We equip cells that trim moulded car parts, such as bumper skins, with a jet of water. We need a six-axis waterjet cutting robot arm that stands on its own pedestal and carries the cutting head along edges and openings.

1. Volume is 100 a year, at a middle price for such machines.
2. It carries 20 kg at a tool flange to ISO 9409-1-63-4-M6.
3. The wrist centre reaches at least 1,300 mm from the vertical axis, and the arm swings at least 145° to either side.
4. The head tilts at least 100° either way from straight, whichever way it is turned, and turns through at least 320° about the flange's axis.
5. Between cuts, the three main axes reach 110°/s and the wrist axes 250°/s.
6. A taught path repeats within 0.2 mm at the nozzle.
7. The jet runs at 380 MPa and uses no more than 2 litres a minute. The cell's overhead line follows the arm as far as its elbow. It ends in 1/4 inch tube with cone and thread, rated for 414 MPa.
8. The cell's floor has four M20 anchors on a 340 mm square. Pedestal and fixed base, with all that stands out of them, fit in 700 x 700 mm.
9. The hoist takes 300 kg at a time. The machine may come in two lifts.
10. A separate cabinet supplies 380 V three-phase, for 8.4 kW of motors. Air at 6 bar and dry purge air are at hand.
11. The cell is full of spray and mist, which must stay out of drives and electrics.
12. Worn parts of the jet are changed on the arm with hand tools.
13. The maker is a machine builder with milling and turning shops. There is no money for dies or permanent moulds, and no machine for grinding gear teeth.

**Design reasoning**

**What the load asks of each axis**

The worst case is the arm stretched level with 20 kg on the flange. Every kilogram at the elbow or beyond costs torque at the shoulder, so the layout begins with where the motors sit. The jet pushes back very little, so weight, acceleration and stiffness set the sizes. The second problem is the water: a steel tube at 380 MPa has to cross three turning wrist joints.

**A light elbow, worked by a rod**

The elbow's drive could sit at the elbow. Its motor weighs 9.0 kg and its reducer 9.7 kg; at 620 mm from the shoulder they would add 18.7 x 9.81 x 0.62 = 114 Nm to J2, which would also carry the forearm's moment. I put that drive on the turntable instead, facing the J2 motor. It turns a 160 mm crank, and a rod parallel to the lower arm works an equal lever at the elbow. The price is range: a parallelogram can't pass its dead centres, so the elbow has 115° against the lower arm.

At the open end the crank stands 29° from dead centre. J3's peak of 1,365 Nm, three times its rated torque, then puts 1,365 / (0.16 x sin 29°) = 17.6 kN into the rod. Each eye has a double-row roller bearing with a static rating of 65 kN. The 25 mm pin is bent over 15 mm, from the bearing's middle to the steel bush: 17,600 x 15 / 1,534 = 172 MPa, which suits 42CrMo4 at 300 HB, as that yields at about 750 MPa. The rod is milled from aluminium. Its 34 mm thick bar runs above the line of pull, and bears about 45 MPa.

Lower arm and turntable are ductile iron. In the same outline, aluminium would bend about 2.4 times as far. With 620 mm of lower arm, a 170 mm offset and 685 mm of forearm, the reach is 140 + 620 + 706 = 1,466 mm.

**Torque, axis by axis**

The three large motors give 7.2 Nm at 3,000 rpm, and the three small ones 1.9 Nm.

- J1: 120:1 gives 650 Nm rated and 1,900 Nm peak. It only accelerates the arm.
- J2: 141:1 gives 780 Nm, against an estimated 600 Nm with the arm level and loaded.
- J3: 81:1 gives 455 Nm, against an estimated 310 Nm. 121:1 would give 680 Nm, but make the crank too slow.
- J4: 75 Nm rated. The payload at a bent wrist asks 20 x 9.81 x 0.164 = 32 Nm, and the water coil 4 Nm.
- J5: 52 Nm rated, against an estimated 42 Nm. The spare 10 Nm is used up if the load's centre moves out by another 50 mm, or 136 mm aside, where it lies √(164² + 136²) = 213 mm from the tilt axis.
- J6: 33 Nm rated. The whole payload held 136 mm aside asks 27 Nm.

The estimates rest on masses that are still to be weighed.

**A hollow first axis**

The harness has to rise through J1, so its cycloidal reducer is hollow and the motor lies on its side beside it. A mitre pair turns the drive upright, and a 33:108 spur pair drives the reducer's centre gear. A motor standing upright beside the axis would save the mitre pair, but would need its whole length above or below the gears, where turntable and harness are. Backlash of 0.1 mm in each pair comes to about 0.07 mm at full reach, after the reduction that follows.

**Three wrist drives through one forearm**

Two motors at the wrist would add 4.2 kg at 685 mm and put 172 mm long bodies into the spray. All three wrist motors therefore sit behind the elbow. J4 turns the forearm through a hollow strain-wave unit. J5 runs through a tubular shaft inside it, and J6 through a 12 mm shaft inside that. Mitre gears turn the drives at the wrist; a toothed belt under a side cover takes J6 past the tilt axis. The three motions are coupled, and the controller has to compensate for that.

**Water across three joints**

A swivel on J4 belongs on its axis, where the shafts run. Instead, 1/4 inch tube is wound round the forearm in 20 turns of 95 mm radius. Half a turn of J4 bends its 11.9 m by about 160 MPa with 4 Nm; ten turns would double both. Tube comes in 6 m lengths, so the coil is two like halves with a union.

At J5 a swivel stands on the tilt axis. From there a pipe enters the wrist and leaves through the hollow J6 reducer to a second swivel. A strap and a split clamp hold the swivels' stems, so that their drag doesn't work on the cone joints.

The valve hangs 136 mm aside of the flange's axis, so its 78 mm actuator swings outside the wrist's corners. A 0.25 mm orifice passes about 1.7 litres a minute.

**Cables and spray**

The harness lies in a free loop in the base, where 780 mm share the ±165° of J1. It bows freely past J2 into the lower arm, and loops outside the elbow between two clamps. Dry air at 20 mbar fills base, junction box, turntable well and motor cheeks. Lip seals close most joints; at the shoulder, the drives of J2 and J3 rely on the seals of their bought reducers. The wrist motors and their plugs stand outside the purge and rely on their own seals.

**Pieces for 100 a year**

Without dies, hollow housings are sand cast: iron for the base, ductile iron for turntable and lower arm, aluminium A356 for the rest. Draft is 1.2°, and only seats, joint faces, holes and the crank's holding lugs are machined. Wrist body, drive cheek and rod are milled from 6061. Covers are laser-cut sheet.

Spur gears are 42CrMo4, bought tempered to 300 HB and hobbed last. No hardening follows, so no teeth need grinding. Mitre gears, reducers, motors, bearings, seals, swivels and valve are bought.

The pedestal is welded from S235: two 50 mm plates and a 444 mm column of 8 mm walls. The anchors lie inside the column, and two hand holes of 220 x 180 mm admit a torque wrench.

**Assembly and service**

The J1 drive is built on the lid and lowered into the base. The turntable follows, then lower arm and crank with their reducers and motors. The upper arm, with wrist and coil, is built on the bench and pinned on; rod, cutting head and junction box come last. Twelve plugs serve the grease rooms. Facing marks set the zeros of all six axes; those of J1 are on the lid and the turntable's neck. The pins of the end stops are drawn and renewed after a crash.

**Check against the brief**

The model doesn't yet show the valve's new place or the nozzle tube's stronger steel, which are called for below. This holds up its release.

- Volume: met in method, with no dies. Price: not shown; the pieces are to be costed before release.
- Payload, 20 kg: met with the load's centre close to the flange, subject to weighing. J5 sets the limit: with all 20 kg at the valve's place it has nothing to spare, so the mass and centre of the complete head are to be worked out. Flange pattern: met.
- Reach: met, 1,466 mm. Swing: met, ±165°.
- Tilt of 100° in any head position: missed. J5 has ±120° with the head to the side, but stops at 75° when the valve points toward the forearm, or it would meet the coil. The head bracket must carry the valve further out along the flange's axis, so that it passes outside the coil at 100°. How far is to be worked out, as it adds to J5's load.
- Turn of the head: 360°, met at tilts up to 75°; beyond that it is missed until the valve is moved.
- Speed: met, also when J2 and J3 turn the same way at full speed. The crank then turns at their sum, 220°/s, and J3's 81:1 allows 3,000 x 6 / 81 = 222°/s; 121:1 would allow only 148°/s. J2 is the slowest main axis at 125°/s. J5 needs 5,000 rpm for 250°/s, of the motor's 6,000.
- Repeatability: to be tested.
- Water: tube, fittings, swivels and valve meet the rating of 414 MPa; nozzle tube, nut and orifice are to be proof-tested. Behind its cone the nozzle tube measures 10 mm outside and 3.2 mm inside, so its bore bears 380 x (10² + 3.2²) / (10² - 3.2²) = 467 MPa; the 316 in the model yields at about 205 MPa when annealed. The tube must be made of a stronger steel, such as hardened 15-5PH, before that test. Flow met at about 1.7 l/min. The cell's line joins at a coupling on the elbow: met. The coil's life under pressure and winding is to be tested.
- Floor space: met, 600 x 625 mm including the J1 motor. Anchors: met, four 22 mm holes on a 340 mm square.
- Lifts: of an estimated 457 kg in all, the pedestal takes about 210 kg and the robot about 250 kg; to be weighed.
- Supply: met, 3 x 2.2 + 3 x 0.6 = 8.4 kW.
- Spray: to be tested, above all at the wrist motors' plugs.
- Wear parts: met. One M4 screw frees the focusing tube, and the nozzle nut frees the orifice.
- Tooling: met, as sand casting needs no dies and the maker grinds no gear teeth.

design.py (build123d, millimetres) builds the pieces and their assembly, and ends with product, the parts list, where each made piece names the folder of its shop programs. Its other words: bodies: what moves as one, the first standing still; joins: how the copies of a body hold; joints: a tree, each at 0 in the pose drawn; stops: copies that meet at the end of a range; loops: pins that close a linkage; couples: gears, screws, belts and cables; springs: their two ends; cables: drawn only; order: each copy with the way it comes from, and how far; show: about six seconds of the product at work; stands: false if it is held, hung or bolted down; mounted: what a wall, door or bench holds; yearly: how many are made in a year; spec: the ratings, loads, sizes and flows of such a product; drives: what moves each axis; tools: tool points with their payload; tolerances: datums, sizes and fits that matter, by piece. Part 1 of 6:

FILE: design.py
"""Six-axis waterjet trimming robot with a parallel link, on a pedestal."""
import math
from collections import namedtuple
from functools import cache

from build123d import *


UP, DOWN, FAR, NEAR, RIGHT, LEFT = (0, 0, 1), (0, 0, -1), (0, 1, 0), (0, -1, 0), (1, 0, 0), (-1, 0, 0)
LEAD_IN = 0.5      # chamfer on shaft ends, spigots and seats
PLAY = 0.04        # comes off a spigot
WIDE_PLAY = 0.16   # comes off a spigot over 100 across
TIGHT = 0.01       # goes on a bearing's journal, and comes off the seat of a thin one
GRIP = 0.02        # comes off a seat of N7, which holds a bearing's outer ring
PRESS = 0.03       # goes on a pressed seat
SLIP = 0.02        # play of a keyed hub that slides on by hand
DOWEL_ZONE = 0.02  # position of the wrist's dowel holes, and of the tool's register
DRAFT = 1.2        # degrees, on cast faces
CAST_FILLET = 3
GASKET, GASKET_GAP = 1.5, 1.25    # rubber, on machined faces
FOAM, FOAM_GAP = 3, 2             # closed-cell foam, on cast and rolled ones
PITCH = {3: 0.5, 4: 0.7, 5: 0.8, 6: 1, 8: 1.25, 10: 1.5, 12: 1.75, 16: 2}
CLEAR = {3: 3.4, 4: 4.5, 5: 5.5, 6: 6.6, 8: 9, 10: 11, 12: 13.5, 16: 18}
HEAD = {3: 5.5, 4: 7, 5: 8.5, 6: 10, 8: 13, 10: 16, 12: 18, 16: 24}      # ISO 4762
FLAT_HEAD = 2.24   # ISO 10642, in diameters of the thread
SOCKET = {3: 2.5, 4: 3, 5: 4, 6: 5, 8: 6, 10: 8, 12: 10, 16: 14}

# A group of like holes: the side they open to, their mouths, (diameter, depth) of each step, and what finishes them
Holes = namedtuple("Holes", "way at steps kind thread pitch", defaults=(0, 0))
# A turned shape: (diameter, from, to) along z, outside and inside
Round = namedtuple("Round", "outside inside", defaults=((),))
BACKLASH = 0.02      # modules, off each gear's teeth; the mitre gears are lapped in pairs and shimmed to it
Gear = namedtuple("Gear", "module teeth start end backlash", defaults=(BACKLASH,))
Mitre = namedtuple("Mitre", "module teeth face hub step back bore")


def polar(r, angle, centre=(0, 0)):
    return centre[0] + r * math.cos(math.radians(angle)), centre[1] + r * math.sin(math.radians(angle))


def slanted(angle):
    return math.cos(math.radians(angle)), 0, math.sin(math.radians(angle))


def lean(height):
    return height * math.tan(math.radians(DRAFT))


def on_z(z, spots):
    return [(x, y, z) for x, y in spots]


def on_y(y, spots):
    return [(x, y, z) for x, z in spots]


def on_x(x, spots):
    return [(x, y, z) for y, z in spots]


def circle_of(d, count, start=0, centre=(0, 0)):
    return [polar(d / 2, start + 360 * k / count, centre) for k in range(count)]


def corners(w, h, centre=(0, 0)):
    return [(centre[0] + i * w / 2, centre[1] + j * h / 2) for i, j in ((1, 1), (-1, 1), (-1, -1), (1, -1))]


def tapped(m, depth, way, at, through=False, pitch=None):
    pitch = pitch or PITCH[m]
    steps = [(m, depth)] if through else [(m, depth), (round(m - pitch, 1), depth + 2 * pitch)]
    return Holes(way, at, steps, "tapped through" if through else "tapped", m, pitch)


def clearance(m, depth, way, at, sunk=0):
    return Holes(way, at, [(HEAD[m] + 1.5, sunk)] * bool(sunk) + [(CLEAR[m], depth)], "through")


def countersunk(m, depth, way, at):
    return Holes(way, at, [(CLEAR[m], depth)], "countersunk through", m)


def drilled(d, depth, way, at):
    return Holes(way, at, [(d, depth)], "through")


def reamed(d, depth, way, at, through=False):
    return Holes(way, at, [(d, depth)], "reamed through" if through else "reamed")


def bored(way, at, *steps):
    """Seats of H7, each with its lead-in."""
    return Holes(way, [at], list(steps), "bored")


def grease_ports(depth, way, at):
    """For flush plugs, DIN 906 M8 x 1. Each room of grease has an inlet and an outlet"""
    return Holes(way, at, [(8, 10), (7, depth)], "tapped", 8, 1)


def zero_mark(way, at):
    return Holes(way, [at], [(3, 1.5)], "blind")


# ---------------------------------------------------------------- skeleton
PEDESTAL_H = 500
J1_X = -30                        # ahead of the pedestal's centre
TURNTABLE_Z = 358                 # above the robot's foot
SHOULDER = (-140, 192)            # J2, from the turntable's foot
LOWER_ARM = 620
CRANK = 160
ELBOW_OFFSET = 170
FOREARM = 685
FLANGE_Z = 163.5                  # from the wrist centre
HEAD_OFFSET = 136                 # lets the valve swing round the wrist
FOREARM_DIP, CRANK_ANGLE, WRIST_BEND, TOOL_TURN = 45, 64, 41, 20
MOTOR_TURN = 25                   # the shoulder motors stand askew

# ---------------------------------------------------------------- pedestal
PLATE, PLATE_T = 600, 50
PLATE_WINDOW, PLATE_WINDOW_CORNER = 400, 100      # only the foot's window has its corners filled, for the anchors
HAND_HOLE, HAND_HOLE_Z = (220, 180), 150          # in the two rear walls: a torque wrench reaches the anchors under the robot
FLOOR, FLOOR_R, FLOOR_T = 424, 12, 3              # shuts the base from below, and lies in a rebate of the top plate
COLUMN, COLUMN_WALL = 444, 8
COLUMN_H = PEDESTAL_H - 2 * PLATE_T
RIB_W, RIB_AT = 36, 135
ANCHOR_HOLES = drilled(22, PLATE_T, UP, on_z(PLATE_T, corners(340, 340)))      # M20 anchors inside the column
FOOT_BOLTS = corners(460, 460)    # their threads also take the eyebolts that lift the pedestal
FOOT_DOWELS = [(0, 230), (230, 0)]
TOP_PLATE_HOLES = [tapped(16, PLATE_T, UP, on_z(PLATE_T, FOOT_BOLTS), through=True), reamed(12, 16, UP, on_z(PLATE_T, FOOT_DOWELS))]

# ---------------------------------------------------------------- motors
Motor = namedtuple("Motor", "square notch length flange pilot pilot_h bolts screw shaft shaft_l journal core")
MAIN_MOTOR = Motor(130, 22, 165, 12, 110, 5, 145, 8, 22, 50, 25, 70)
WRIST_MOTOR = Motor(60, 10, 172, 20, 50, 3, 70, 5, 14, 30, 17, 30)
MAIN_SOCKETS = [(MAIN_MOTOR.square / 2 + 14, y, -20) for y in (-18, 18)]       # power and brake; encoder
WRIST_SOCKETS = [(WRIST_MOTOR.square / 2 + 12, 10, z) for z in (-74, -152)]    # one behind the other, with room for fingers
MAIN_SOCKET_HOLES = Holes(RIGHT, MAIN_SOCKETS, [(17, 10)], "tapped", 17, 1)
WRIST_SOCKET_HOLES = Holes(UP, WRIST_SOCKETS, [(12, 8)], "tapped", 12, 1)
WRIST_SHAFT_HOLE = tapped(5, 14, UP, [(0, 0, WRIST_MOTOR.shaft_l)])
MAIN_PLUG, WRIST_PLUG = (21, 26), (15, 22)

# ---------------------------------------------------------------- base and J1; z from the robot's foot
FOOT, FOOT_T = 500, 16
BOX, BOX_H, BOX_WALL = 416, 304, 7.5
PANEL_Y, PANEL_WALL = -202, 9     # the side that carries motor, junction box and connectors stands upright
LEDGE_Y, LEDGE_H = 170, 26
LID, LID_Z, STEP_Z, RING_Z, RING_D = 404, 320, 340, 356, 298
STEP_X, STEP_W = (-199, 123), 306
LID_BOLTS = [(x, y) for x in (-180, -60, 60, 180) for y in (-184, 184)]
LID_DOWELS = [(-120, -184), (120, 184)]
DIAMOND_SHANK, DIAMOND_NECK, DIAMOND = 10, (5, 1), (7, 9.6)      # a locating pin of 8: shank, undercut, and the diagonals of the rhombus that relieves its head
J1 = (J1_X, 0)
J1_PINION, J1_WHEEL = Gear(2.5, 33, 252, 276), Gear(2.5, 108, 254, 274)
J1_RATIO = 36.75
COUNTER_ANGLE = -28.5
COUNTER = polar(J1_WHEEL.module * (J1_PINION.teeth + J1_WHEEL.teeth) / 2, COUNTER_ANGLE)      # from the J1 axis
J1_MOTOR_Y, J1_MOTOR_Z = -160, 200
J1_MOTOR = (J1_X + COUNTER[0], J1_MOTOR_Z)
MOTOR_WINDOW = (148, 134, (J1_MOTOR[0] - 7, J1_MOTOR_Z))
COLLAR, COLLAR_T = (162, 166, MOTOR_WINDOW[2]), 3
COLLAR_SCREWS = corners(120, 150, COLLAR[2])
JUNCTION, JUNCTION_AT, JUNCTION_WALL = (200, 192, 85), (-65, 204), 5
JUNCTION_SCREWS = corners(176, 168)
CABLE_WINDOW, PLUG_WINDOW = (162, 64, (-53, 160)), (44, 120, (6, 188))      # the plugs of J1 lie right behind the second
EARTH_AT, EARTH_LUG = (-147, 142), (1, 22)      # the lug's thickness and length
EARTH_WASHER = (11, 6.4, 0.7)     # DIN 6797
BOARD, BOARD_AT, BOARD_T, SPACER_H = (124, 70), (-80, 238), 1.6, 10
BOARD_SCREWS = corners(114, 60)
CELL_AT = (-14, 20)
CELL_PEGS, CELL_PEG_D = [(CELL_AT[0] + s * 23.24, CELL_AT[1] - s * 6) for s in (-1, 1)], 2.64      # of the AA holder
CONNECTORS, BULKHEADS = [(-172, 74), (145, 68)], [(-105, 74), (-25, 74)]      # power, signals; purge air, valve air
CONNECTOR, CONNECTOR_SCREWS = (44, 60, 14), corners(32, 48)
BULKHEAD = Round([(20, -16, 0), (44, 0, 5), (30, 5, 16)], [(4, -16, 16)])
# Every end stop is a soft steel pin in a sleeve of polyurethane. A crash at full speed bends the pin, which is drawn and renewed
STOP_D, STOP_OUT, STOP_SEAT, ARM_STOP_SEAT, STOP_BOSS = 20, 25, 31, 21, 36
STOP_PIN, ARM_STOP_PIN = (Round([(STOP_D + PRESS, 1 - seat, STOP_OUT)]) for seat in (STOP_SEAT, ARM_STOP_SEAT))
DRAWING_HOLE = tapped(8, 12, UP, [(0, 0, STOP_OUT)])
BUFFER = Round([(30, 1, STOP_OUT)], [(STOP_D - 0.5, 1, STOP_OUT)])
STOP_BLOCK_W, STOP_HORN_W, STOP_BLOCK_Y, STOP_BLOCK_Z, NOTCH_R = 70, 26, (125.5, 150.5), (343, 386), 3
STOP_BLOCK_SCREWS = [(J1_X + x, 136) for x in (-24, 24)]
STOP_BLOCK_HOLES = clearance(8, RING_Z - STOP_BLOCK_Z[0], UP, on_z(RING_Z, STOP_BLOCK_SCREWS), sunk=7)
# The harness: each lead's diameter, in their order round the bundle
HOSE_D = 4
LEADS = {"J5 encoder": 6, "J3 encoder": 6, "J3 power": 9, "J6 encoder": 6, "J6 power": 7, "air": HOSE_D,
         "J5 power": 7, "J4 power": 7, "J4 encoder": 6, "J2 power": 9, "J2 encoder": 6}
LANES = dict(zip(LEADS, circle_of(40, len(LEADS))))
ARM_LANES = dict(zip([name for name in LEADS if name[:2] not in ("J2", "J3")], circle_of(20, 7)))
BUNDLE_D, ARM_BUNDLE_D, CLAMP_STUD, GROMMET_LIP = 49, 27, 7, 5
# From its clamp it lies in a free loop, so that 780 mm share the twist of J1: 210 degrees a metre
LOOP_X, LOOP_Y, LOOP_Z, BASE_CLAMP_X = (-150, 120), 130, 60, -70
DRAIN_Z = 160                     # of the grease of J1, behind a plug in the rear wall

BASE_FOOT_HOLES = clearance(16, FOOT_T, DOWN, on_z(0, FOOT_BOLTS))
BASE_CLAMP_HOLE = tapped(8, BOX_WALL + 0.4, FAR, [(BASE_CLAMP_X, BOX / 2 - lean(LOOP_Z - FOOT_T) + 0.2, LOOP_Z)], through=True)
ACCESS_HOLE = tapped(20, BOX_WALL + 0.6, RIGHT, [(BOX / 2 - lean(DRAIN_Z - FOOT_T) + 0.3, COUNTER[1], DRAIN_Z)], through=True, pitch=1.5)
BASE_PANEL_HOLES = [
    tapped(6, PANEL_WALL, NEAR, on_y(PANEL_Y, [EARTH_AT]), through=True),
    tapped(4, PANEL_WALL, NEAR, on_y(PANEL_Y, COLLAR_SCREWS[2:] + [p for c in CONNECTORS for p in corners(32, 48, c)]), through=True),
    tapped(4, 10, NEAR, on_y(PANEL_Y, COLLAR_SCREWS[:2])),
    tapped(5, PANEL_WALL, NEAR, on_y(PANEL_Y, corners(176, 168, JUNCTION_AT)[2:]), through=True),
    tapped(5, 12, NEAR, on_y(PANEL_Y, corners(176, 168, JUNCTION_AT)[:2])),
    tapped(3, PANEL_WALL, NEAR, on_y(PANEL_Y, corners(114, 60, BOARD_AT)), through=True),
    tapped(20, PANEL_WALL, NEAR, on_y(PANEL_Y, BULKHEADS), through=True, pitch=1.5),
    drilled(34, PANEL_WALL, NEAR, on_y(PANEL_Y, CONNECTORS))]
BASE_HOLES = [BASE_FOOT_HOLES, reamed(12, FOOT_T, DOWN, on_z(0, FOOT_DOWELS), through=True),
              tapped(10, 20, UP, on_z(BOX_H, LID_BOLTS)), reamed(8, 12, UP, on_z(BOX_H, LID_DOWELS)), *BASE_PANEL_HOLES]

# Hollow cycloidal reducer of size 100C
J1_CASE = Round([(200, 286, 300), (250, 300, LID_Z), (200 - PLAY, LID_Z, STEP_Z)], [(84.1, 286, 302), (188.1, 302, 330), (180.1, 330, STEP_Z)])
J1_OUTPUT = Round([(188, 302.1, 329.9), (180, 329.9, TURNTABLE_Z)], [(92.1, 302.1, 328.1), (67, 328.1, 349), (80.2, 349, 353), (100, 353, TURNTABLE_Z)])
J1_INPUT = Round([(80, 238, 274), (116, 274, 284), (84, 284, 302.1), (92, 302.1, 328)], [(68, 238, 328)])
J1_CASE_BOLTS, J1_OUTPUT_BOLTS, J1_WHEEL_BOLTS = circle_of(233, 14, 90 / 7), circle_of(140, 9, 20), circle_of(100, 6)
J1_CASE_HOLES = clearance(10, 20, DOWN, on_z(300, J1_CASE_BOLTS))
J1_OUTPUT_HOLES = tapped(12, 22, UP, on_z(TURNTABLE_Z, J1_OUTPUT_BOLTS))
J1_INPUT_HOLES = tapped(6, 10, DOWN, on_z(274, J1_WHEEL_BOLTS), through=True)
CENTRE_WHEEL = Round([(275, J1_WHEEL.start, J1_WHEEL.end)], [(240, J1_WHEEL.start, 266), (80 + PLAY, 266, J1_WHEEL.end)])
CENTRE_WHEEL_HOLES = clearance(6, 8, DOWN, on_z(266, J1_WHEEL_BOLTS))
CABLE_BORE, CABLE_SEAT_D, CABLE_SEAT_Z = 58, 57, 241
CABLE_TUBE = Round([(65, 220, 328), (67 + 2 * PRESS, 328, 349), (80, 349, 352.8)], [(CABLE_SEAT_D, 220, CABLE_SEAT_Z), (CABLE_BORE, CABLE_SEAT_Z, 352.8)])
CABLE_BUSH = Round([(64, 215, 220), (CABLE_SEAT_D + 3 * PRESS, 220, CABLE_SEAT_Z + 0.2), (CABLE_BORE - PLAY, CABLE_SEAT_Z + 0.2, 245)], [(52, 215, 245)])

# Gear case
CASE_FLOOR, CASE_UNDER, CASE_RIM, CASE_BOTTOM = 248, 242, 292, 132
CASE_ROOM = [(0, 0, 141), (*COUNTER, 47)]
CASE_WALL, CASE_FLANGE = 6, 20
CASE_PAD = (128, 16)              # carries the motor
CASE_BOLTS = [polar(154.5, a) for a in range(30, 271, 30)] + [polar(60.5, 35, COUNTER)]
CASE_DOWELS = [polar(154.5, a) for a in (45, 255)]
CAP_BOLTS = circle_of(75, 4, 45, COUNTER)
CASE_SCREW_HOLES = clearance(6, BOX_H - CASE_RIM, UP, on_z(BOX_H, CASE_BOLTS))
CASE_PORT = grease_ports(17, RIGHT, [(COUNTER[0] + CASE_ROOM[1][2] - 1.5, COUNTER[1], DRAIN_Z)])
GEAR_CASE_HOLES = [
    CASE_SCREW_HOLES, reamed(6, BOX_H - CASE_RIM, UP, on_z(BOX_H, CASE_DOWELS), through=True),
    bored(UP, (0, 0, CASE_FLOOR), (100 - GRIP, 10), (90, 12), (85, 20), (70, 23)),
    bored(UP, (*COUNTER, CASE_FLOOR), (52 - GRIP, 15), (46, 19)),
    bored(DOWN, (*COUNTER, CASE_BOTTOM), (62, 97)), tapped(5, 12, DOWN, on_z(CASE_BOTTOM, CAP_BOLTS)),
    bored(NEAR, (COUNTER[0], J1_MOTOR_Y, J1_MOTOR_Z), (MAIN_MOTOR.pilot, 6), (62, 68)),
    tapped(8, 15, NEAR, on_y(J1_MOTOR_Y, circle_of(MAIN_MOTOR.bolts, 4, 45, (COUNTER[0], J1_MOTOR_Z))[:2])),
    tapped(8, CASE_PAD[1] + 3, NEAR, on_y(J1_MOTOR_Y, circle_of(MAIN_MOTOR.bolts, 4, 45, (COUNTER[0], J1_MOTOR_Z))[2:]), through=True)]
J1_MITRE = Mitre(2.5, 22, 12, 42, 28, 50, MAIN_MOTOR.shaft)
# The driving gear slides up to the shoulder of the motor's shaft, F7 on k6, and a set screw on the key keeps it there
J1_DRIVER = J1_MITRE._replace(back=COUNTER[1] - J1_MOTOR_Y - MAIN_MOTOR.pilot_h - 2, bore=MAIN_MOTOR.shaft + TIGHT + SLIP)
J1_DRIVER_LOCK = tapped(5, 8, RIGHT, [(J1_DRIVER.hub / 2, 0, J1_DRIVER.back - 20)], through=True)
COUNTERSHAFT = Round([(20 + TIGHT, 136, 150), (22 + TIGHT, 150, 179), (25 + TIGHT, 179, CASE_FLOOR), (32, CASE_FLOOR, J1_PINION.start), (87.5, J1_PINION.start, J1_PINION.end)])
COUNTERSHAFT_KEY = (6, 22, 165, 22)      # DIN 6885: width, length, middle, shaft
BEARING_CAP = Round([(88, 124, CASE_BOTTOM), (62 - PLAY, CASE_BOTTOM, 138), (59, 138, 140.8), (62 - PLAY, 140.8, 150)], [(0, 124, 132), (36, 132, 136), (47 - GRIP, 136, 150)])
BEARING_CAP_HOLES = clearance(5, 8, DOWN, on_z(124, circle_of(75, 4, 45)))

LID_SCREW_HOLES = clearance(10, LID_Z - BOX_H, UP, on_z(LID_Z, LID_BOLTS), sunk=8)
LID_PORT = grease_ports(RING_Z - BOX_H, UP, [(*polar(136, 55, J1), RING_Z)])
LID_HOLES = [LID_SCREW_HOLES, bored(DOWN, (*J1, BOX_H), (254, LID_Z - BOX_H), (200, RING_Z - BOX_H)),
             tapped(10, 18, DOWN, [(x + J1_X, y, LID_Z) for x, y in J1_CASE_BOLTS]),
             tapped(6, 10, DOWN, [(x + J1_X, y, BOX_H) for x, y in CASE_BOLTS]),
             reamed(6, 9, DOWN, [(x + J1_X, y, BOX_H) for x, y in CASE_DOWELS]), reamed(8, 9, DOWN, on_z(BOX_H, LID_DOWELS)),
             tapped(8, 21, UP, on_z(STOP_BLOCK_Z[0], STOP_BLOCK_SCREWS)), LID_PORT]
LID_MARK = zero_mark(UP, (*polar(128, 0, J1), RING_Z))
JUNCTION_HOLES = clearance(5, JUNCTION[2], UP, on_z(JUNCTION[2], JUNCTION_SCREWS), sunk=70)

# ---------------------------------------------------------------- turntable, J2 and J3; sideways sizes from the middle
NECK_D, NECK_H, WELL_D, WELL_W, WELL_FLOOR = 248, 76, 222, 196, 16
NECK_SPIGOT = (100 - PLAY, 5)
CHEEK = [(*SHOULDER, 104), (-80, 56, 26), (12, 56, 26)]      # at the parting
CHEEK_IN, CHEEK_SEAT, CHEEK_FLOOR, CHEEK_OUT = 113, 125, 127, 196
CHEEK_WALL, CHEEK_SEAT_D = 13.2, 177
COVER_T = 3
COVER_SCREWS = [polar(95.4, a, SHOULDER) for a in (50, 100, 150, 200)] + [polar(17.4, 245, CHEEK[1]), polar(17.4, -30, CHEEK[2])]
PLATE_ANGLES = [a + b for a in range(0, 360, 90) for b in (-17, 0, 17)]
PLATE_BOLTS = [polar(80, a) for a in PLATE_ANGLES]
TUNNELS, TUNNEL = {"power": (-24, 57), "encoder": (6, 57)}, (24, 31)      # take the leads with their plugs into each cheek
# A key reaches every screw of the well's cover with the arm in place: the front two stand in the gap between the hubs
WELL_SCREWS = [polar(117, a) for a in (0, 40, 174, 188, 320)] + corners(80, 210, (-8, 0))
WELL_SLIT = 8                     # lets the leads out one by one, so that the cover slides off to the rear; the foam under it is knifed
WELL_TOP, HARNESS_AT, HARNESS_HOLE = NECK_H + FOAM_GAP + COVER_T, (-70, -2.5), 36      # the harness rises inside the circle of the rod's eye
CRANK_BUFFER, CRANK_BUFFER_AT, CRANK_POST_D = (40, 12), (0, 46), 28      # stands on a post in the well
J2_STOP_X, J2_STOP_Z = -131, 50   # the ledge that the stop of J2 meets
TURNTABLE_BOLT_HOLES = clearance(12, WELL_FLOOR, DOWN, on_z(0, J1_OUTPUT_BOLTS))
J1_STOP_HOLE = reamed(STOP_D, STOP_SEAT, NEAR, [(0, -NECK_D / 2, WELL_FLOOR)])
CRANK_BUFFER_HOLE = tapped(8, 18, UP, on_z(NECK_H, [CRANK_BUFFER_AT]))
TURNTABLE_HOLES = [TURNTABLE_BOLT_HOLES, bored(DOWN, (0, 0, -NECK_SPIGOT[1]), (58, WELL_FLOOR + NECK_SPIGOT[1])), J1_STOP_HOLE, tapped(4, 9, UP, on_z(NECK_H, WELL_SCREWS))]
for way in (NEAR, FAR):
    TURNTABLE_HOLES += [
        bored(way, (SHOULDER[0], way[1] * CHEEK_SEAT, SHOULDER[1]), (134, CHEEK_SEAT - CHEEK_IN)),
        tapped(8, CHEEK_SEAT - CHEEK_IN, way, on_y(way[1] * CHEEK_SEAT, [polar(80, a - MOTOR_TURN, SHOULDER) for a in PLATE_ANGLES]), through=True),
        tapped(4, 9, way, on_y(way[1] * CHEEK_OUT, COVER_SCREWS)), drilled(*TUNNEL, way, on_y(way[1] * CHEEK_FLOOR, TUNNELS.values()))]


def on_cheek(y, angle):
    """A point just over the rim of a cheek."""
    return on_y(y, [polar(CHEEK[0][2] - lean(abs(y)) + 0.2, angle, SHOULDER)])[0]


PLATE_PORT_ANGLE = 60             # grease leaves each reducer through motor plate and cheek
CHEEK_PORTS = [grease_ports(36, slanted(a), [on_cheek(s * (CHEEK_IN + CHEEK_SEAT) / 2, a)])
               for s, a in ((-1, PLATE_PORT_ANGLE - MOTOR_TURN), (1, 180 - PLATE_PORT_ANGLE - MOTOR_TURN))]
CHEEK_MARKS = [zero_mark(slanted(CRANK_ANGLE), on_cheek(s * (CHEEK_IN + 4), CRANK_ANGLE)) for s in (-1, 1)]
LIFTING_HOLES = tapped(12, 12, UP, [on_cheek(s * 146, 90) for s in (-1, 1)], through=True)      # for two lifting eyes, over the folded arm's centre of mass
TOOLING_HOLES = [drilled(CLEAR[6], 56, way, on_y(way[1] * CHEEK_FLOOR, [CHEEK[1][:2]])) for way in (NEAR, FAR)]      # hold the casting on the mill
NECK_MARK = zero_mark(RIGHT, (NECK_D / 2, 0, 4))      # stands over the lid's mark
TURNTABLE_JIG_HOLES = [CRANK_BUFFER_HOLE, LIFTING_HOLES, *CHEEK_PORTS, *CHEEK_MARKS, NECK_MARK]

# Cycloidal reducers of size 80N
J2_RATIO, J3_RATIO = 141, 81      # the crank turns at the sum of J2 and J3
HUB_D, HUB_IN, HUB_FLOOR, HUB_SEAT, HUB_OUT = 218, 22, 30, 62, 110
RV_END, CARRIER_FACE, MOTOR_SEAT = 36, 106, 137
RV_CASE = Round([(160 - PLAY, RV_END, HUB_SEAT), (189, HUB_SEAT, 84), (160, 84, 100)], [(20.1, RV_END, 60), (148.1, 60, 92), (140.1, 92, 100)])
RV_CARRIER = Round([(148, 60.1, 91.9), (140, 91.9, CARRIER_FACE)], [(36, 60.1, 102), (60, 102, CARRIER_FACE)])
RV_INPUT = Round([(20, RV_END, 62), (35, 62, 130)], [(0, 36, 85), (MAIN_MOTOR.shaft + 2 * TIGHT, 85, 130)])
RV_INPUT_HOLE = tapped(5, 7, FAR, [(0, 17.5, 125.5)], through=True)
RV_CASE_BOLTS, RV_CARRIER_BOLTS = circle_of(175, 16, 11.25), circle_of(90, 12, 15)
RV_CASE_HOLES = clearance(8, 84 - HUB_SEAT, UP, on_z(84, RV_CASE_BOLTS))
RV_CARRIER_HOLES = tapped(10, 18, UP, on_z(CARRIER_FACE, RV_CARRIER_BOLTS))
MOTOR_PLATE = Round([(60 - PLAY, 102.5, CARRIER_FACE), (134 - WIDE_PLAY, CARRIER_FACE, CHEEK_SEAT), (175, CHEEK_SEAT, MOTOR_SEAT)],
                    [(40, 102.5, 114), (52, 114, 121), (MAIN_MOTOR.pilot, 121, MOTOR_SEAT)])
MOTOR_PLATE_HOLES = [clearance(10, 121 - CARRIER_FACE, UP, on_z(121, RV_CARRIER_BOLTS)), clearance(8, 12, UP, on_z(MOTOR_SEAT, PLATE_BOLTS)),
                     tapped(8, 12, UP, on_z(MOTOR_SEAT, circle_of(MAIN_MOTOR.bolts, 4, 45)), through=True)]
PLATE_PORT = drilled(5, 50, tuple(Vector(slanted(12)).rotate(Axis.Z, PLATE_PORT_ANGLE)), [(*polar(67.5, PLATE_PORT_ANGLE), (CHEEK_IN + CHEEK_SEAT) / 2)])
HUB_STEPS = [(191, HUB_OUT - HUB_SEAT), (160, HUB_OUT - HUB_FLOOR)]

# Lower arm: (distance from J2, near side, far side). The near side blends into the hub; the far side gives way to the crank and to the elbow's lever.
BEAM = [(60, -92, 19), (150, -70, 19), (290, -70, 70), (400, -70, 70), (455, -70, 45), (528, -70, 45), (556, -45, 45), (LOWER_ARM - 10, -45, 45)]
BEAM_ROOM = [(104, -21, 12), (146, -63, 12), (152, -63, 12), (292, -63, 63), (398, -63, 63), (453, -63, 38), (524, -63, 38), (552, -38, 38), (570, -38, 38)]
BEAM_DEPTH, BEAM_WALL, BEAM_CORNER = (124, 80), 6, 13
ARM_HEAD_D, ARM_HEAD_W = 84, 92
# The beam ends ahead of the axis of J2, in a wall with a guide that grips the harness. From there to the well's grommet the harness
# stands in a free bow, in a braided sleeve; over all of J2 it touches no edge, and each lead bends with a radius of five diameters at least
TAIL, TAIL_AT, TAIL_MOUTH = 90, (HARNESS_AT[1], -14), (29, 38)
GUIDE, GUIDE_SEAT, GUIDE_THROAT, GUIDE_ROUND = (84, 37, 24), (32, 14), 28, 4
GUIDE_SQUEEZE = 0.9               # a side, of the rubber insert, which so closes on each lead
GUIDE_SCREWS = [(x, 0) for x in (-32, 32)]
GUIDE_BORE = bored(DOWN, (0, 0, 0), GUIDE_SEAT, (GUIDE_THROAT, GUIDE[2]))
GUIDE_HOLES = clearance(5, GUIDE[2], UP, on_z(GUIDE[2], GUIDE_SCREWS), sunk=9)
TAIL_HOLES = tapped(5, BEAM_ROOM[0][0] - TAIL, RIGHT, [(-TAIL, TAIL_AT[0], TAIL_AT[1] + x) for x, y in GUIDE_SCREWS], through=True)
ARM_EXIT, ARM_EXIT_D = -370, 44   # the harness leaves by the far wall
ARM_WINDOW, ARM_WINDOW_D = (-550, -10), 30
# Two dents give way to the rod's eyes and the elbow's lever, so that each stop of J3 has its whole stroke: distance from J2, radius, depth
ARM_DENTS = [(137, 45, 7), (480, 120, 10)]
DENT_Y, DENT_RAMP = -32, 15       # they run out at 45 degrees, short of the arm's near edge
HARNESS_Y = 110                   # beside the arm
ARM_CLAMP_HOLE = tapped(8, BEAM[4][2] - BEAM_ROOM[5][2] + 0.2, FAR, [(-508, BEAM[4][2], 0)], through=True)
# The first stop meets the turntable at -42 degrees of J2; the crank meets the second at -81 of J3, the elbow's lever the third at 36
J2_STOP_ANGLE = 225
ARM_STOP_HOLES = [reamed(STOP_D, ARM_STOP_SEAT, slanted(J2_STOP_ANGLE), on_y(-45, [polar(HUB_D / 2, J2_STOP_ANGLE)])),
                  reamed(STOP_D, ARM_STOP_SEAT, FAR, [(-141, BEAM[0][2], 31), (-489, BEAM[4][2], 16)])]
ARM_PORT = grease_ports(30, RIGHT, [(HUB_D / 2, -RV_END, 0)])
ARM_JIG_HOLES = [ARM_CLAMP_HOLE, TAIL_HOLES, *ARM_STOP_HOLES, ARM_PORT, zero_mark(slanted(CRANK_ANGLE), on_y(4 - HUB_OUT, [polar(HUB_D / 2, CRANK_ANGLE)])[0]),
                 drilled(8, 9, DOWN, [(-563, 0, -43)])]      # drains the arm
LOWER_ARM_HOLES = [bored(NEAR, (0, -HUB_OUT, 0), *HUB_STEPS), tapped(8, 18, NEAR, on_y(-HUB_SEAT, RV_CASE_BOLTS)),
                   bored(NEAR, (-LOWER_ARM, -ARM_HEAD_W / 2, 0), (52 - GRIP, ARM_HEAD_W))]
# The elbow turns on two taper roller bearings back to back, each between a circlip and a lip seal
TAPER_T, CONE_B, CUP_C, CUP_E, CUP_ANGLE = 16.25, 15, 13, 41.1, 14      # 30205 to ISO 355: widths in all, of the cone and of the cup; the cup's raceway
TAPER_Y = (38 - TAPER_T, 38)      # the backs of cup and cone
SLEEVE_END = TAPER_Y[1] - CONE_B
SLEEVE_BLANK = SLEEVE_END + 0.35      # as turned: long enough for bearings at the top of their tolerance
BORE_CIRCLIP, BORE_GROOVE = Round([(55, TAPER_Y[0] - 2, TAPER_Y[0])], [(46, TAPER_Y[0] - 2, TAPER_Y[0])]), 2.15      # DIN 472, 52 x 2
LEVER, LEVER_T, BUSH_D = [(0, 0, 70), (CRANK, 0, 32)], 52, 32
CRANK_HOLES = [bored(UP, (0, 0, HUB_OUT), *HUB_STEPS), tapped(8, 18, UP, on_z(HUB_SEAT, RV_CASE_BOLTS)), bored(DOWN, (CRANK, 0, HUB_IN), (BUSH_D, LEVER_T))]
CRANK_PORT, CRANK_MARK = grease_ports(30, FAR, [(0, HUB_D / 2, RV_END)]), zero_mark(RIGHT, (HUB_D / 2 - 1.5, 0, HUB_OUT - 4))
LUG_ANGLE, LUG_FLAT = -45, HUB_D / 2 - 1

# Parallel link. Stalled at full reach, J3 puts 17.6 kN into the rod: 172 MPa in each pin, 73 MPa round its bush
EYE_D, EYE_Y, ROD_W = 62, (-26, 17), 34
ROD_BAR = [(0, 22), (-30, 30), (-555, 30), (-LOWER_ARM, 14), (-LOWER_ARM, -26), (-548, -10), (-40, -7), (0, -18)]
ROD_BEARING_Y = (-17, 13)         # NNF 5005
ROD_HOLES = [bored(NEAR, (x, EYE_Y[0], 0), (47 - GRIP, ROD_BEARING_Y[1] - EYE_Y[0]), (40, EYE_Y[1] - EYE_Y[0])) for x in (0, -LOWER_ARM)]
PIN_END = HUB_IN + LEVER_T - 0.5
ROD_PIN = Round([(36, -22, -17.8), (31, -17.8, ROD_BEARING_Y[0]), (25, ROD_BEARING_Y[0], PIN_END)])
ROD_PIN_HOLE = tapped(10, 22, UP, [(0, 0, PIN_END)])
# The spacer runs on as a steel bush, pressed through the lever. Its fits are masked from the zinc; the press closes its bore by 0.03, and leaves the pin its play
ROD_SPACER = Round([(31, ROD_BEARING_Y[1], 13.8), (38, 13.8, HUB_IN), (BUSH_D + 2 * PRESS, HUB_IN, PIN_END)], [(25 + PLAY + PRESS, ROD_BEARING_Y[1], PIN_END)])
EYE_CAP = Round([(58, EYE_Y[0] - 4, EYE_Y[0]), (47 + 2 * PRESS, EYE_Y[0], ROD_BEARING_Y[0])], [(0, EYE_Y[0] - 4, -24), (38, -24, ROD_BEARING_Y[0])])
END_WASHER_T = 6
END_WASHER = Round([(42, 0, END_WASHER_T)], [(CLEAR[10], 0, END_WASHER_T)])

# Elbow bracket: x toward the forearm, z along it
FORK_IN, FORK_OUT, SADDLE, SADDLE_END = 48, 74, (52, 70), -70
FORK = [(0, 0, 47), (68, -26, 8), (68, 56, 8)]
LEVER_PIN = (CRANK * math.sin(math.radians(CRANK_ANGLE - FOREARM_DIP)), -CRANK * math.cos(math.radians(CRANK_ANGLE - FOREARM_DIP)))
ELBOW_LEVER = [(0, 0, 47), (*LEVER_PIN, 28), (68, 56, 8)]
LEVER_RIB = [ELBOW_LEVER[1], (62, -20, 12)]      # solid from the rod's pin to the saddle
SADDLE_BOLTS, SADDLE_DOWELS = [(y, z) for y in (-34, 34) for z in (-10, 17, 44)], [(-60, 17), (60, 17)]
SADDLE_HOLES = clearance(8, SADDLE[1] - SADDLE[0], RIGHT, on_x(SADDLE[1], SADDLE_BOLTS))
ELBOW_CLAMP_HOLE = tapped(8, 12, FAR, [(50, FORK_OUT, 0)])
DRESS_HOLES = tapped(6, 12, NEAR, on_y(-FORK_OUT, [(33, 16), (21, -18), (-6, -26), (28, -31)]))      # for the clamps of the cell's water line
ELBOW_SEAL = (35, 52, 7)
BRACKET_HOLES = [SADDLE_HOLES, reamed(8, 11, RIGHT, on_x(SADDLE[1], SADDLE_DOWELS)),
                 bored(NEAR, (0, -FORK_OUT, 0), (ELBOW_SEAL[0], FORK_OUT - FORK_IN)), reamed(25, FORK_OUT - FORK_IN, NEAR, [(0, FORK_IN, 0)], through=True),
                 bored(FAR, on_y(FORK_OUT, [LEVER_PIN])[0], (BUSH_D, LEVER_T)), ELBOW_CLAMP_HOLE, DRESS_HOLES]
ELBOW_PIN = Round([(ELBOW_SEAL[0] - PLAY, -FORK_OUT, -TAPER_Y[1]), (25, -TAPER_Y[1], PIN_END)])
ELBOW_PIN_HOLE = ROD_PIN_HOLE
# The pin's screw clamps both cones on this sleeve, and none of its force passes the rollers. The sleeve's ends are ground to match
# the two bearings, and give them 0.03 of preload; its collar keeps it in line until the pin goes in
ELBOW_SLEEVE = Round([(32, -SLEEVE_BLANK, -5), (51, -5, 5), (32, 5, SLEEVE_BLANK)], [(25.1, -SLEEVE_BLANK, SLEEVE_BLANK)])
ELBOW_SPACER = Round([(ELBOW_SEAL[0], TAPER_Y[1], FORK_IN)], [(25.1, TAPER_Y[1], FORK_IN)])      # the seal's lip holds it in line

# ---------------------------------------------------------------- elbow housing and J4; z along the forearm, x away from J3
DRUM_D, DRUM_Z, SNOUT_D, SNOUT_Z = 212, (-32, 62), 158, 138
DRUM_FOOT, DRUM_FOOT_W = SADDLE[1] - ELBOW_OFFSET, 146
DRUM_ROOM_D, DRUM_ROOM_FLAT, DRUM_ROOM_Z, DRUM_SPIGOT = 180, -79, 40, 186
WRIST_PINION_TEETH, WRIST_WHEEL_TEETH, WRIST_MODULE = 30, 36, 1.5
WRIST_BACKLASH = 0.05
WRIST_CENTRES = WRIST_MODULE * (WRIST_PINION_TEETH + WRIST_WHEEL_TEETH) / 2
WRIST_MOTOR_ANGLE = {"J4": 180, "J5": -44, "J6": 44}
WRIST_MOTOR_AT = {j: polar(WRIST_CENTRES, a) for j, a in WRIST_MOTOR_ANGLE.items()}
WRIST_MOTOR_Z, BOSS, BOSS_FLANGE = -66, 58, 10
BOSS_NECK, BOSS_CUTTER = 56, 50   # each boss is round under its square flange, as far as a disc cutter reaches
WHEELS = {j: Gear(WRIST_MODULE, WRIST_WHEEL_TEETH, z, z + 9, WRIST_BACKLASH) for j, z in (("J4", -1), ("J5", -12), ("J6", -23))}
PINIONS = {j: w._replace(teeth=WRIST_PINION_TEETH) for j, w in WHEELS.items()}
PINION_SEAT = WRIST_MOTOR_Z + WRIST_MOTOR.pilot_h + 2
PINION_BLANKS = {j: Round([(26, PINION_SEAT, g.start), (48, g.start, g.end)], [(WRIST_MOTOR.shaft, PINION_SEAT, g.end)]) for j, g in PINIONS.items()}
PINION_WASHER_T = 4
PINION_WASHER = Round([(22, 0, PINION_WASHER_T)], [(CLEAR[5], 0, PINION_WASHER_T)])
# The wheel of J4 slides onto the reducer's keyed input, H6 on g6. Its hub reaches over the neck behind that seat, where two set screws hold it
J4_NECK, J4_HUB = 45, 50
J4_WHEEL = Round([(57, -1, 8), (J4_HUB, 8, 15)], [(40, -1, 8), (J4_NECK + 0.1, 8, 15)])
J4_WHEEL_LOCKS = [tapped(3, 3, way, on_z(11.5, [polar(J4_HUB / 2, a)]), through=True) for way, a in ((RIGHT, 0), (FAR, 90))]
CIRCLIP = Round([(29, -9.7, -8.5)], [(22.9, -9.7, -8.5)])      # DIN 471, 24 x 1.2
J5_WHEEL = Round([(57, -12, -3), (32, -3, 10)], [(36, -12, -8.5), (24, -8.5, 10)])
J6_WHEEL = Round([(57, -23, -14)], [(10, -23, -14)])
REAR_CIRCLE = 199
REAR_BOLTS, SNOUT_BOLTS = circle_of(REAR_CIRCLE, 8, 22.5), circle_of(141, 6)
REAR_DOWELS = circle_of(REAR_CIRCLE, 2, 90)      # they set the centres of the three spur pairs; the spigot only carries the O-ring
REAR_PLATE = Round([(DRUM_D, WRIST_MOTOR_Z, DRUM_Z[0]), (DRUM_SPIGOT - WIDE_PLAY, DRUM_Z[0], -29.8), (DRUM_SPIGOT - 3, -29.8, -27), (DRUM_SPIGOT - WIDE_PLAY, -27, -24.5)],
                   [(0, WRIST_MOTOR_Z, -33), (170, -33, -24.5)])
REAR_PLATE_Z, REAR_PLATE_FLAT = -42, DRUM_FOOT + 0.5
REAR_SCREW_HOLES = clearance(6, DRUM_Z[0] - REAR_PLATE_Z, DOWN, on_z(REAR_PLATE_Z, REAR_BOLTS), sunk=6)
REAR_PORTS = tapped(8, 9, DOWN, on_z(REAR_PLATE_Z, [(-25, -70), (-25, 70)]), through=True, pitch=1)      # for grease
REAR_PLATE_HOLES = [REAR_SCREW_HOLES, *(bored(DOWN, (*c, WRIST_MOTOR_Z), (WRIST_MOTOR.pilot, 33)) for c in WRIST_MOTOR_AT.values()), REAR_PORTS,
                    tapped(5, 14, DOWN, on_z(WRIST_MOTOR_Z, [p for c in WRIST_MOTOR_AT.values() for p in circle_of(WRIST_MOTOR.bolts, 4, 45, c)])),
                    reamed(6, DRUM_Z[0] - REAR_PLATE_Z, DOWN, on_z(REAR_PLATE_Z, REAR_DOWELS), through=True)]
# Hollow strain wave unit of size 32
STRAIN_RATIO, J5_RATIO = 50, 100
J4_SEAT, J4_FACE = 44, 74
J4_CASE = Round([(84, 16, 26), (142, 26, J4_SEAT), (116 - PLAY, J4_SEAT, 66)], [(45.1, 16, 30), (108.1, 30, 60), (100.1, 60, 66)])
J4_OUTPUT = Round([(108, 30.1, 59.9), (100, 59.9, J4_FACE)], [(52.1, 30.1, 52), (34, 52, 71), (40, 71, J4_FACE)])
J4_INPUT = Round([(40 - SLIP, -1, 8), (J4_NECK, 8, 30.1), (52, 30.1, 51.9)], [(34, -1, 51.9)])
J4_CASE_BOLTS, J4_OUTPUT_BOLTS, FOREARM_BOLTS = circle_of(130, 12, 15), circle_of(54, 8), circle_of(100, 8, 22.5)
J4_CASE_HOLES = clearance(5, 18, DOWN, on_z(26, J4_CASE_BOLTS))
J4_OUTPUT_HOLES = tapped(6, 12, UP, on_z(J4_FACE, J4_OUTPUT_BOLTS))
J4_SEAT_D = 146
HOUSING_HOLES = [bored(DOWN, (0, 0, DRUM_Z[0]), (DRUM_SPIGOT, 8)), tapped(6, 12, DOWN, on_z(DRUM_Z[0], REAR_BOLTS)),
                 bored(DOWN, (0, 0, J4_SEAT), (116, 24)), tapped(5, 14, DOWN, on_z(J4_SEAT, J4_CASE_BOLTS)),
                 bored(UP, (0, 0, SNOUT_Z), (124, 24)), tapped(5, 12, UP, on_z(SNOUT_Z, SNOUT_BOLTS)),
                 tapped(8, 15, LEFT, on_x(DRUM_FOOT, SADDLE_BOLTS)), reamed(8, 11, LEFT, on_x(DRUM_FOOT, SADDLE_DOWELS)),
                 reamed(6, 10, DOWN, on_z(DRUM_Z[0], REAR_DOWELS))]
SNOUT_BORE = 110
CAP_Z = 146
SNOUT_CAP = Round([(124 - WIDE_PLAY, 116, 130), (121, 130, 132.8), (124 - WIDE_PLAY, 132.8, SNOUT_Z), (160, SNOUT_Z, CAP_Z)], [(102, 116, 118), (110 - GRIP, 118, CAP_Z)])

COIL_BRACKET_SCREWS = [(x, 67.5) for x in (-10, 10)]
SNOUT_CAP_HOLES = [clearance(5, CAP_Z - SNOUT_Z, UP, on_z(CAP_Z, SNOUT_BOLTS), sunk=4), tapped(5, CAP_Z - SNOUT_Z, UP, on_z(CAP_Z, COIL_BRACKET_SCREWS), through=True)]
SPINDLE_Z, NOSE_D = 158, 118
SPINDLE_SHOULDER = 132            # stands clear of the front bearing, so that the reducer's crossed roller alone locates the spindle
SPINDLE = Round([(40 - PLAY, 71.5, J4_FACE), (84, J4_FACE, 118), (85 + TIGHT, 118, SPINDLE_SHOULDER), (90, SPINDLE_SHOULDER, 148), (NOSE_D, 148, SPINDLE_Z)],
                [(31, 71.5, 81), (37 - GRIP, 81, 88), (68, 88, SPINDLE_Z)])
SPINDLE_HOLES = [clearance(6, 88 - J4_FACE, DOWN, on_z(J4_FACE, J4_OUTPUT_BOLTS)), tapped(6, 10, UP, on_z(SPINDLE_Z, FOREARM_BOLTS), through=True)]
SNOUT_MARK, SPINDLE_MARK = zero_mark(UP, (*polar(NOSE_D / 2 + 3, 30), CAP_Z)), zero_mark(FAR, (0, NOSE_D / 2, SPINDLE_Z - 6))

# ---------------------------------------------------------------- forearm, shafts and coil
TUBE_D, TUBE_WALL = 76.1, 4
HEAD_FLANGE = (-114, -100)        # from the wrist centre; set back so that J5 reaches 120 degrees
FLANGE_NECK = [(87, 12), (81, 32)]      # tapers onto the tube, and carries the weld away from the flange
FOREARM_SPIGOT = 3.5              # ends short of the floor of the head's recess, so that only the flange's face bears
FOREARM_FLANGE = Round([(68 - PLAY, -FOREARM_SPIGOT, 0), (NOSE_D, 0, 12), (*FLANGE_NECK[0], FLANGE_NECK[1][1])], [(40, -FOREARM_SPIGOT, 8), (TUBE_D + 0.2, 8, FLANGE_NECK[1][1])])
FOREARM_FLANGE_HOLES = clearance(6, 12, UP, on_z(12, FOREARM_BOLTS), sunk=6)
TUBE_Z = (SPINDLE_Z + 8, FOREARM + HEAD_FLANGE[0] - 8)
J5_DRIVER, J5_MITRE = Mitre(1.5, 28, 7, 35, 31, 40, 25), Mitre(1.5, 28, 7, 24, 0, 32, 10)
J6_MITRE = Mitre(1.25, 20, 5, 18, 12.8, 24, 10)
SHAFT_END = FOREARM - J6_MITRE.back
END_FLOAT = 2                     # the front bearing locates the middle shaft, which can slide in the rear one
# So with the inner shaft: its rear bearing slides, and a wave spring behind the outer ring draws the shaft onto the front one with 50 N
WAVE_SPRING, WAVE_FITTED, WAVE_FREE = (18.6, 14.6, 0.25, 3), 1.6, 3.05      # outside, inside, thickness, waves
HEAD_SEAL, HEAD_SEAL_Z = (28, 40, 7), -60      # keeps the head's grease out of the forearm; its track is ground to h11
MIDDLE_SHAFT = Round([(24 + TIGHT, -12, -9.8), (22.9, -9.8, -8.5), (24 + TIGHT, -8.5, 10), (25, 10, 88 + END_FLOAT), (28, 88 + END_FLOAT, FOREARM + HEAD_SEAL_Z - 6),
                      (HEAD_SEAL[0] - 0.1, FOREARM + HEAD_SEAL_Z - 6, FOREARM - 52), (25 + TIGHT, FOREARM - 52, SHAFT_END)],
                     [(19 + 2 * TIGHT, -12, WAVE_FITTED - 7), (16, WAVE_FITTED - 7, SHAFT_END - 5), (19 - TIGHT, SHAFT_END - 5, SHAFT_END)])
MIDDLE_SHAFT_KEYS = [(4, 12, 3, 24), (4, 10, FOREARM - 34.5, 25)]
INNER_SHAFT = Round([(10, -22.5, -7), (12, -7, SHAFT_END - 5), (10, SHAFT_END - 5, FOREARM - 10)])
INNER_SHAFT_KEY = (3, 7, -18, 10)
PIN_BACK = 6                      # a mitre gear's cross pin, from its back
INNER_SHAFT_HOLES = [tapped(4, 9, DOWN, [(0, 0, -22.5)]), reamed(3, 10, FAR, [(0, 5, SHAFT_END + PIN_BACK)], through=True)]
SHAFT_SPACER = Round([(12.8, -14, -12)], [(10.1, -14, -12)])
SHAFT_WASHER_T = 3
SHAFT_WASHER = Round([(18, 0, SHAFT_WASHER_T)], [(CLEAR[4], 0, SHAFT_WASHER_T)])
HEAD_SLEEVE_BAND = -98            # the sleeve is pressed home on the front bearing, and grips the head's bore from its rear end to here
HEAD_SLEEVE = Round([(47 + 2 * PRESS, HEAD_FLANGE[0] + 4, HEAD_SLEEVE_BAND), (47 - PLAY, HEAD_SLEEVE_BAND, -52)],
                    [(35, HEAD_FLANGE[0] + 4, HEAD_SEAL_Z), (HEAD_SEAL[1], HEAD_SEAL_Z, -52)])
PIPE_D, PIPE_WALL = 6.35, 2.1     # 1/4 inch tube for 414 MPa
PIPE_BORE, PIPE_BEND = PIPE_D - 2 * PIPE_WALL, 25
# Every joint of the line is a cone and thread, size F250C. A pipe ends in a cone of 59 degrees and a left-hand 1/4-28 thread
# for the gland's collar; a port has a seat of 60 degrees, a 9/16-18 thread and a weep hole
CONE, SEAT, WEEP_D = math.tan(math.radians(59 / 2)), math.tan(math.radians(60 / 2)), 2
PORT_D, PORT_PITCH, PORT_DEPTH, PORT_SEAT, PORT_BORE = 14.29, 1.411, 12, 4.3, 2.4
PIPE_PITCH, PIPE_THREAD, PIPE_IN = 0.907, 14, 13
PIPE_TIP = PORT_SEAT - 2 * SEAT * (PIPE_IN - PORT_DEPTH)
PIPE_CONE = (PIPE_D - PIPE_TIP) / (2 * CONE)
GLAND_FLATS, GLAND_Z = 16, (-9, 2, 10)
UNION_FLATS, UNION_FACE, ELBOW_FACE, FITTING_BACK, FITTING_T = 19, 17.5, 22, 12, 20


def water_port(way, face, z=0):
    return Holes(way, [tuple(Vector(way) * face + (0, 0, z))], [(PORT_D, PORT_DEPTH), (PORT_BORE, face + 0.5)], "tapped", PORT_D, PORT_PITCH)


UNION_PORTS, ELBOW_PORTS = [water_port(way, UNION_FACE) for way in (RIGHT, LEFT)], [water_port(way, ELBOW_FACE) for way in (RIGHT, FAR)]
# Half a turn of J4 bends the coil's 11.9 m by 160 MPa, with 4 Nm
COIL_R, COIL_PITCH, COIL_TURNS, COIL_LEAD = 95, 16, 20, 41
COUPLING_FOOT = 15                # the foot's screws lie this far beside the pipe
COIL_END = FOREARM + sum(HEAD_FLANGE) / 2 - COUPLING_FOOT      # it ends at the head's flange, and leaves the wrist room to swing
COIL_SHIFT = 60                   # the rear end lies this far round from the front end
# The last quarter turn at each end is wound open, so that the next turn clears the fitting by 15, and by 9 when the coil sags
COIL_OPEN, COIL_OPEN_PITCH = 90, 72
# A length of tube is 6 m, so two like halves turn in by the first angle and meet in a union behind the forearm.
# Their ends lean by the second, which lets a coning tool pass the next turn
COIL_KNEE, COIL_LEAN = 36, 6
COIL_SWEEP = (360 * COIL_TURNS - COIL_SHIFT) / 2 - COIL_KNEE
KNEE_BEND = math.degrees(math.acos(math.cos(math.radians(COIL_KNEE)) * math.cos(math.radians(COIL_LEAN))))
KNEE_LEG = PIPE_BEND * math.tan(math.radians(KNEE_BEND / 2))
KNEE_CORNER = polar(KNEE_LEG, COIL_KNEE, polar(COIL_R, 90 + COIL_KNEE))
KNEE_X = KNEE_CORNER[0] / math.cos(math.radians(COIL_LEAN)) + KNEE_LEG      # from the union's middle
COIL_RISE = (COIL_PITCH * (COIL_SWEEP - COIL_OPEN) + COIL_OPEN_PITCH * COIL_OPEN) / 360 - KNEE_CORNER[0] * math.tan(math.radians(COIL_LEAN))
COIL_MIDDLE, COIL_START = (COIL_END - n * COIL_RISE for n in (1, 2))
COIL_UNION = Rot(0, 0, COIL_SHIFT / 2) * Pos(0, KNEE_CORNER[1], COIL_MIDDLE) * Rot(0, COIL_LEAN, 0)
COIL_WAY = Vector(LEFT)           # the pipe's heading at its front end
COUPLING_SEAT, COUPLING_SCREWS, COUPLING_FOOT_T = COIL_R - FITTING_BACK, (-8, 8), 8
COUPLING_X, FEED_X = (PIPE_IN - COIL_LEAD - face for face in (UNION_FACE, ELBOW_FACE))      # the fittings' centres, from the ends of the turns
COIL_BRACKET_W, COIL_BRACKET_Y, COIL_BRACKET_Z = 36, (61, 73, COUPLING_SEAT), (CAP_Z, CAP_Z + 8, round(COIL_START) - COUPLING_FOOT + 8)
COIL_BRACKET_HOLES = [clearance(5, 8, DOWN, on_z(CAP_Z, COIL_BRACKET_SCREWS)),
                      tapped(5, 10, NEAR, [(x, COIL_BRACKET_Y[1], COIL_START - COUPLING_FOOT) for x in COUPLING_SCREWS], through=True)]
HEAD_FLAT = 56
COIL_POST = (30, 12, COUPLING_SEAT - HEAD_FLAT)
COIL_POST_HOLES = clearance(5, COIL_POST[2], UP, [(x, 0, COIL_POST[2]) for x in COUPLING_SCREWS])

# ---------------------------------------------------------------- wrist; z toward the flange, from the wrist centre
BARREL_D, BARREL_W = 108, 92
HEAD_NECK = (64, 84, -85)         # thickness, width, where it begins to flare
# Strain wave units of size 20 with an input shaft
UNIT_SEAT, UNIT_FACE = 9, 40
UNIT_CASE = Round([(70 - PLAY, 0.5, UNIT_SEAT), (90, UNIT_SEAT, 26)], [(13.1, 0.5, UNIT_SEAT), (68.1, UNIT_SEAT, 22), (62.1, 22, 26)])
UNIT_OUTPUT = Round([(68, 9.1, 21.9), (62, 21.9, 26.5), (70 - PLAY, 26.5, UNIT_FACE)], [(40.1, 9.1, 22), (0, 22, 37), (30, 37, UNIT_FACE)])
UNIT_INPUT = Round([(10, -14, 0), (13, 0, 9.1), (40, 9.1, 21.9)])
# That of J6 is hollow, for the water pipe and the torque tube round it
J6_BORE, J6_SHAFT = 11, 15
J6_CASE = UNIT_CASE._replace(inside=[(J6_SHAFT + 2.1, 0.5, UNIT_SEAT), *UNIT_CASE.inside[1:]])
J6_OUTPUT = UNIT_OUTPUT._replace(inside=[(d or J6_BORE, a, b) for d, a, b in UNIT_OUTPUT.inside])
J6_INPUT, J6_INPUT_KEY = Round([(J6_SHAFT - SLIP, -12, 0), (J6_SHAFT + 2, 0, 9.1), UNIT_INPUT.outside[2]], [(J6_BORE, -12, 21.9)]), (2, 10, -6, J6_SHAFT)
J6_LOWER_MITRE = J6_MITRE._replace(teeth=24)
# The last gear slides up to the shoulder of that unit's input, and a set screw on the key keeps it there
J6_HOLLOW_MITRE = J6_LOWER_MITRE._replace(hub=22, step=0, bore=J6_SHAFT)
J6_MITRE_LOCK = tapped(3, 4, RIGHT, [(J6_HOLLOW_MITRE.hub / 2, 0, J6_HOLLOW_MITRE.back - 4)], through=True)
UNIT_CASE_BOLTS, UNIT_OUTPUT_BOLTS = circle_of(80, 8, 22.5), circle_of(52, 6, 30)
UNIT_CASE_HOLES = clearance(4, 26 - UNIT_SEAT, UP, on_z(26, UNIT_CASE_BOLTS))
UNIT_OUTPUT_HOLES = tapped(5, 10, UP, on_z(UNIT_FACE, UNIT_OUTPUT_BOLTS))
J5_SEAT, J5_FACE = J5_MITRE.back + UNIT_SEAT, J5_MITRE.back + UNIT_FACE
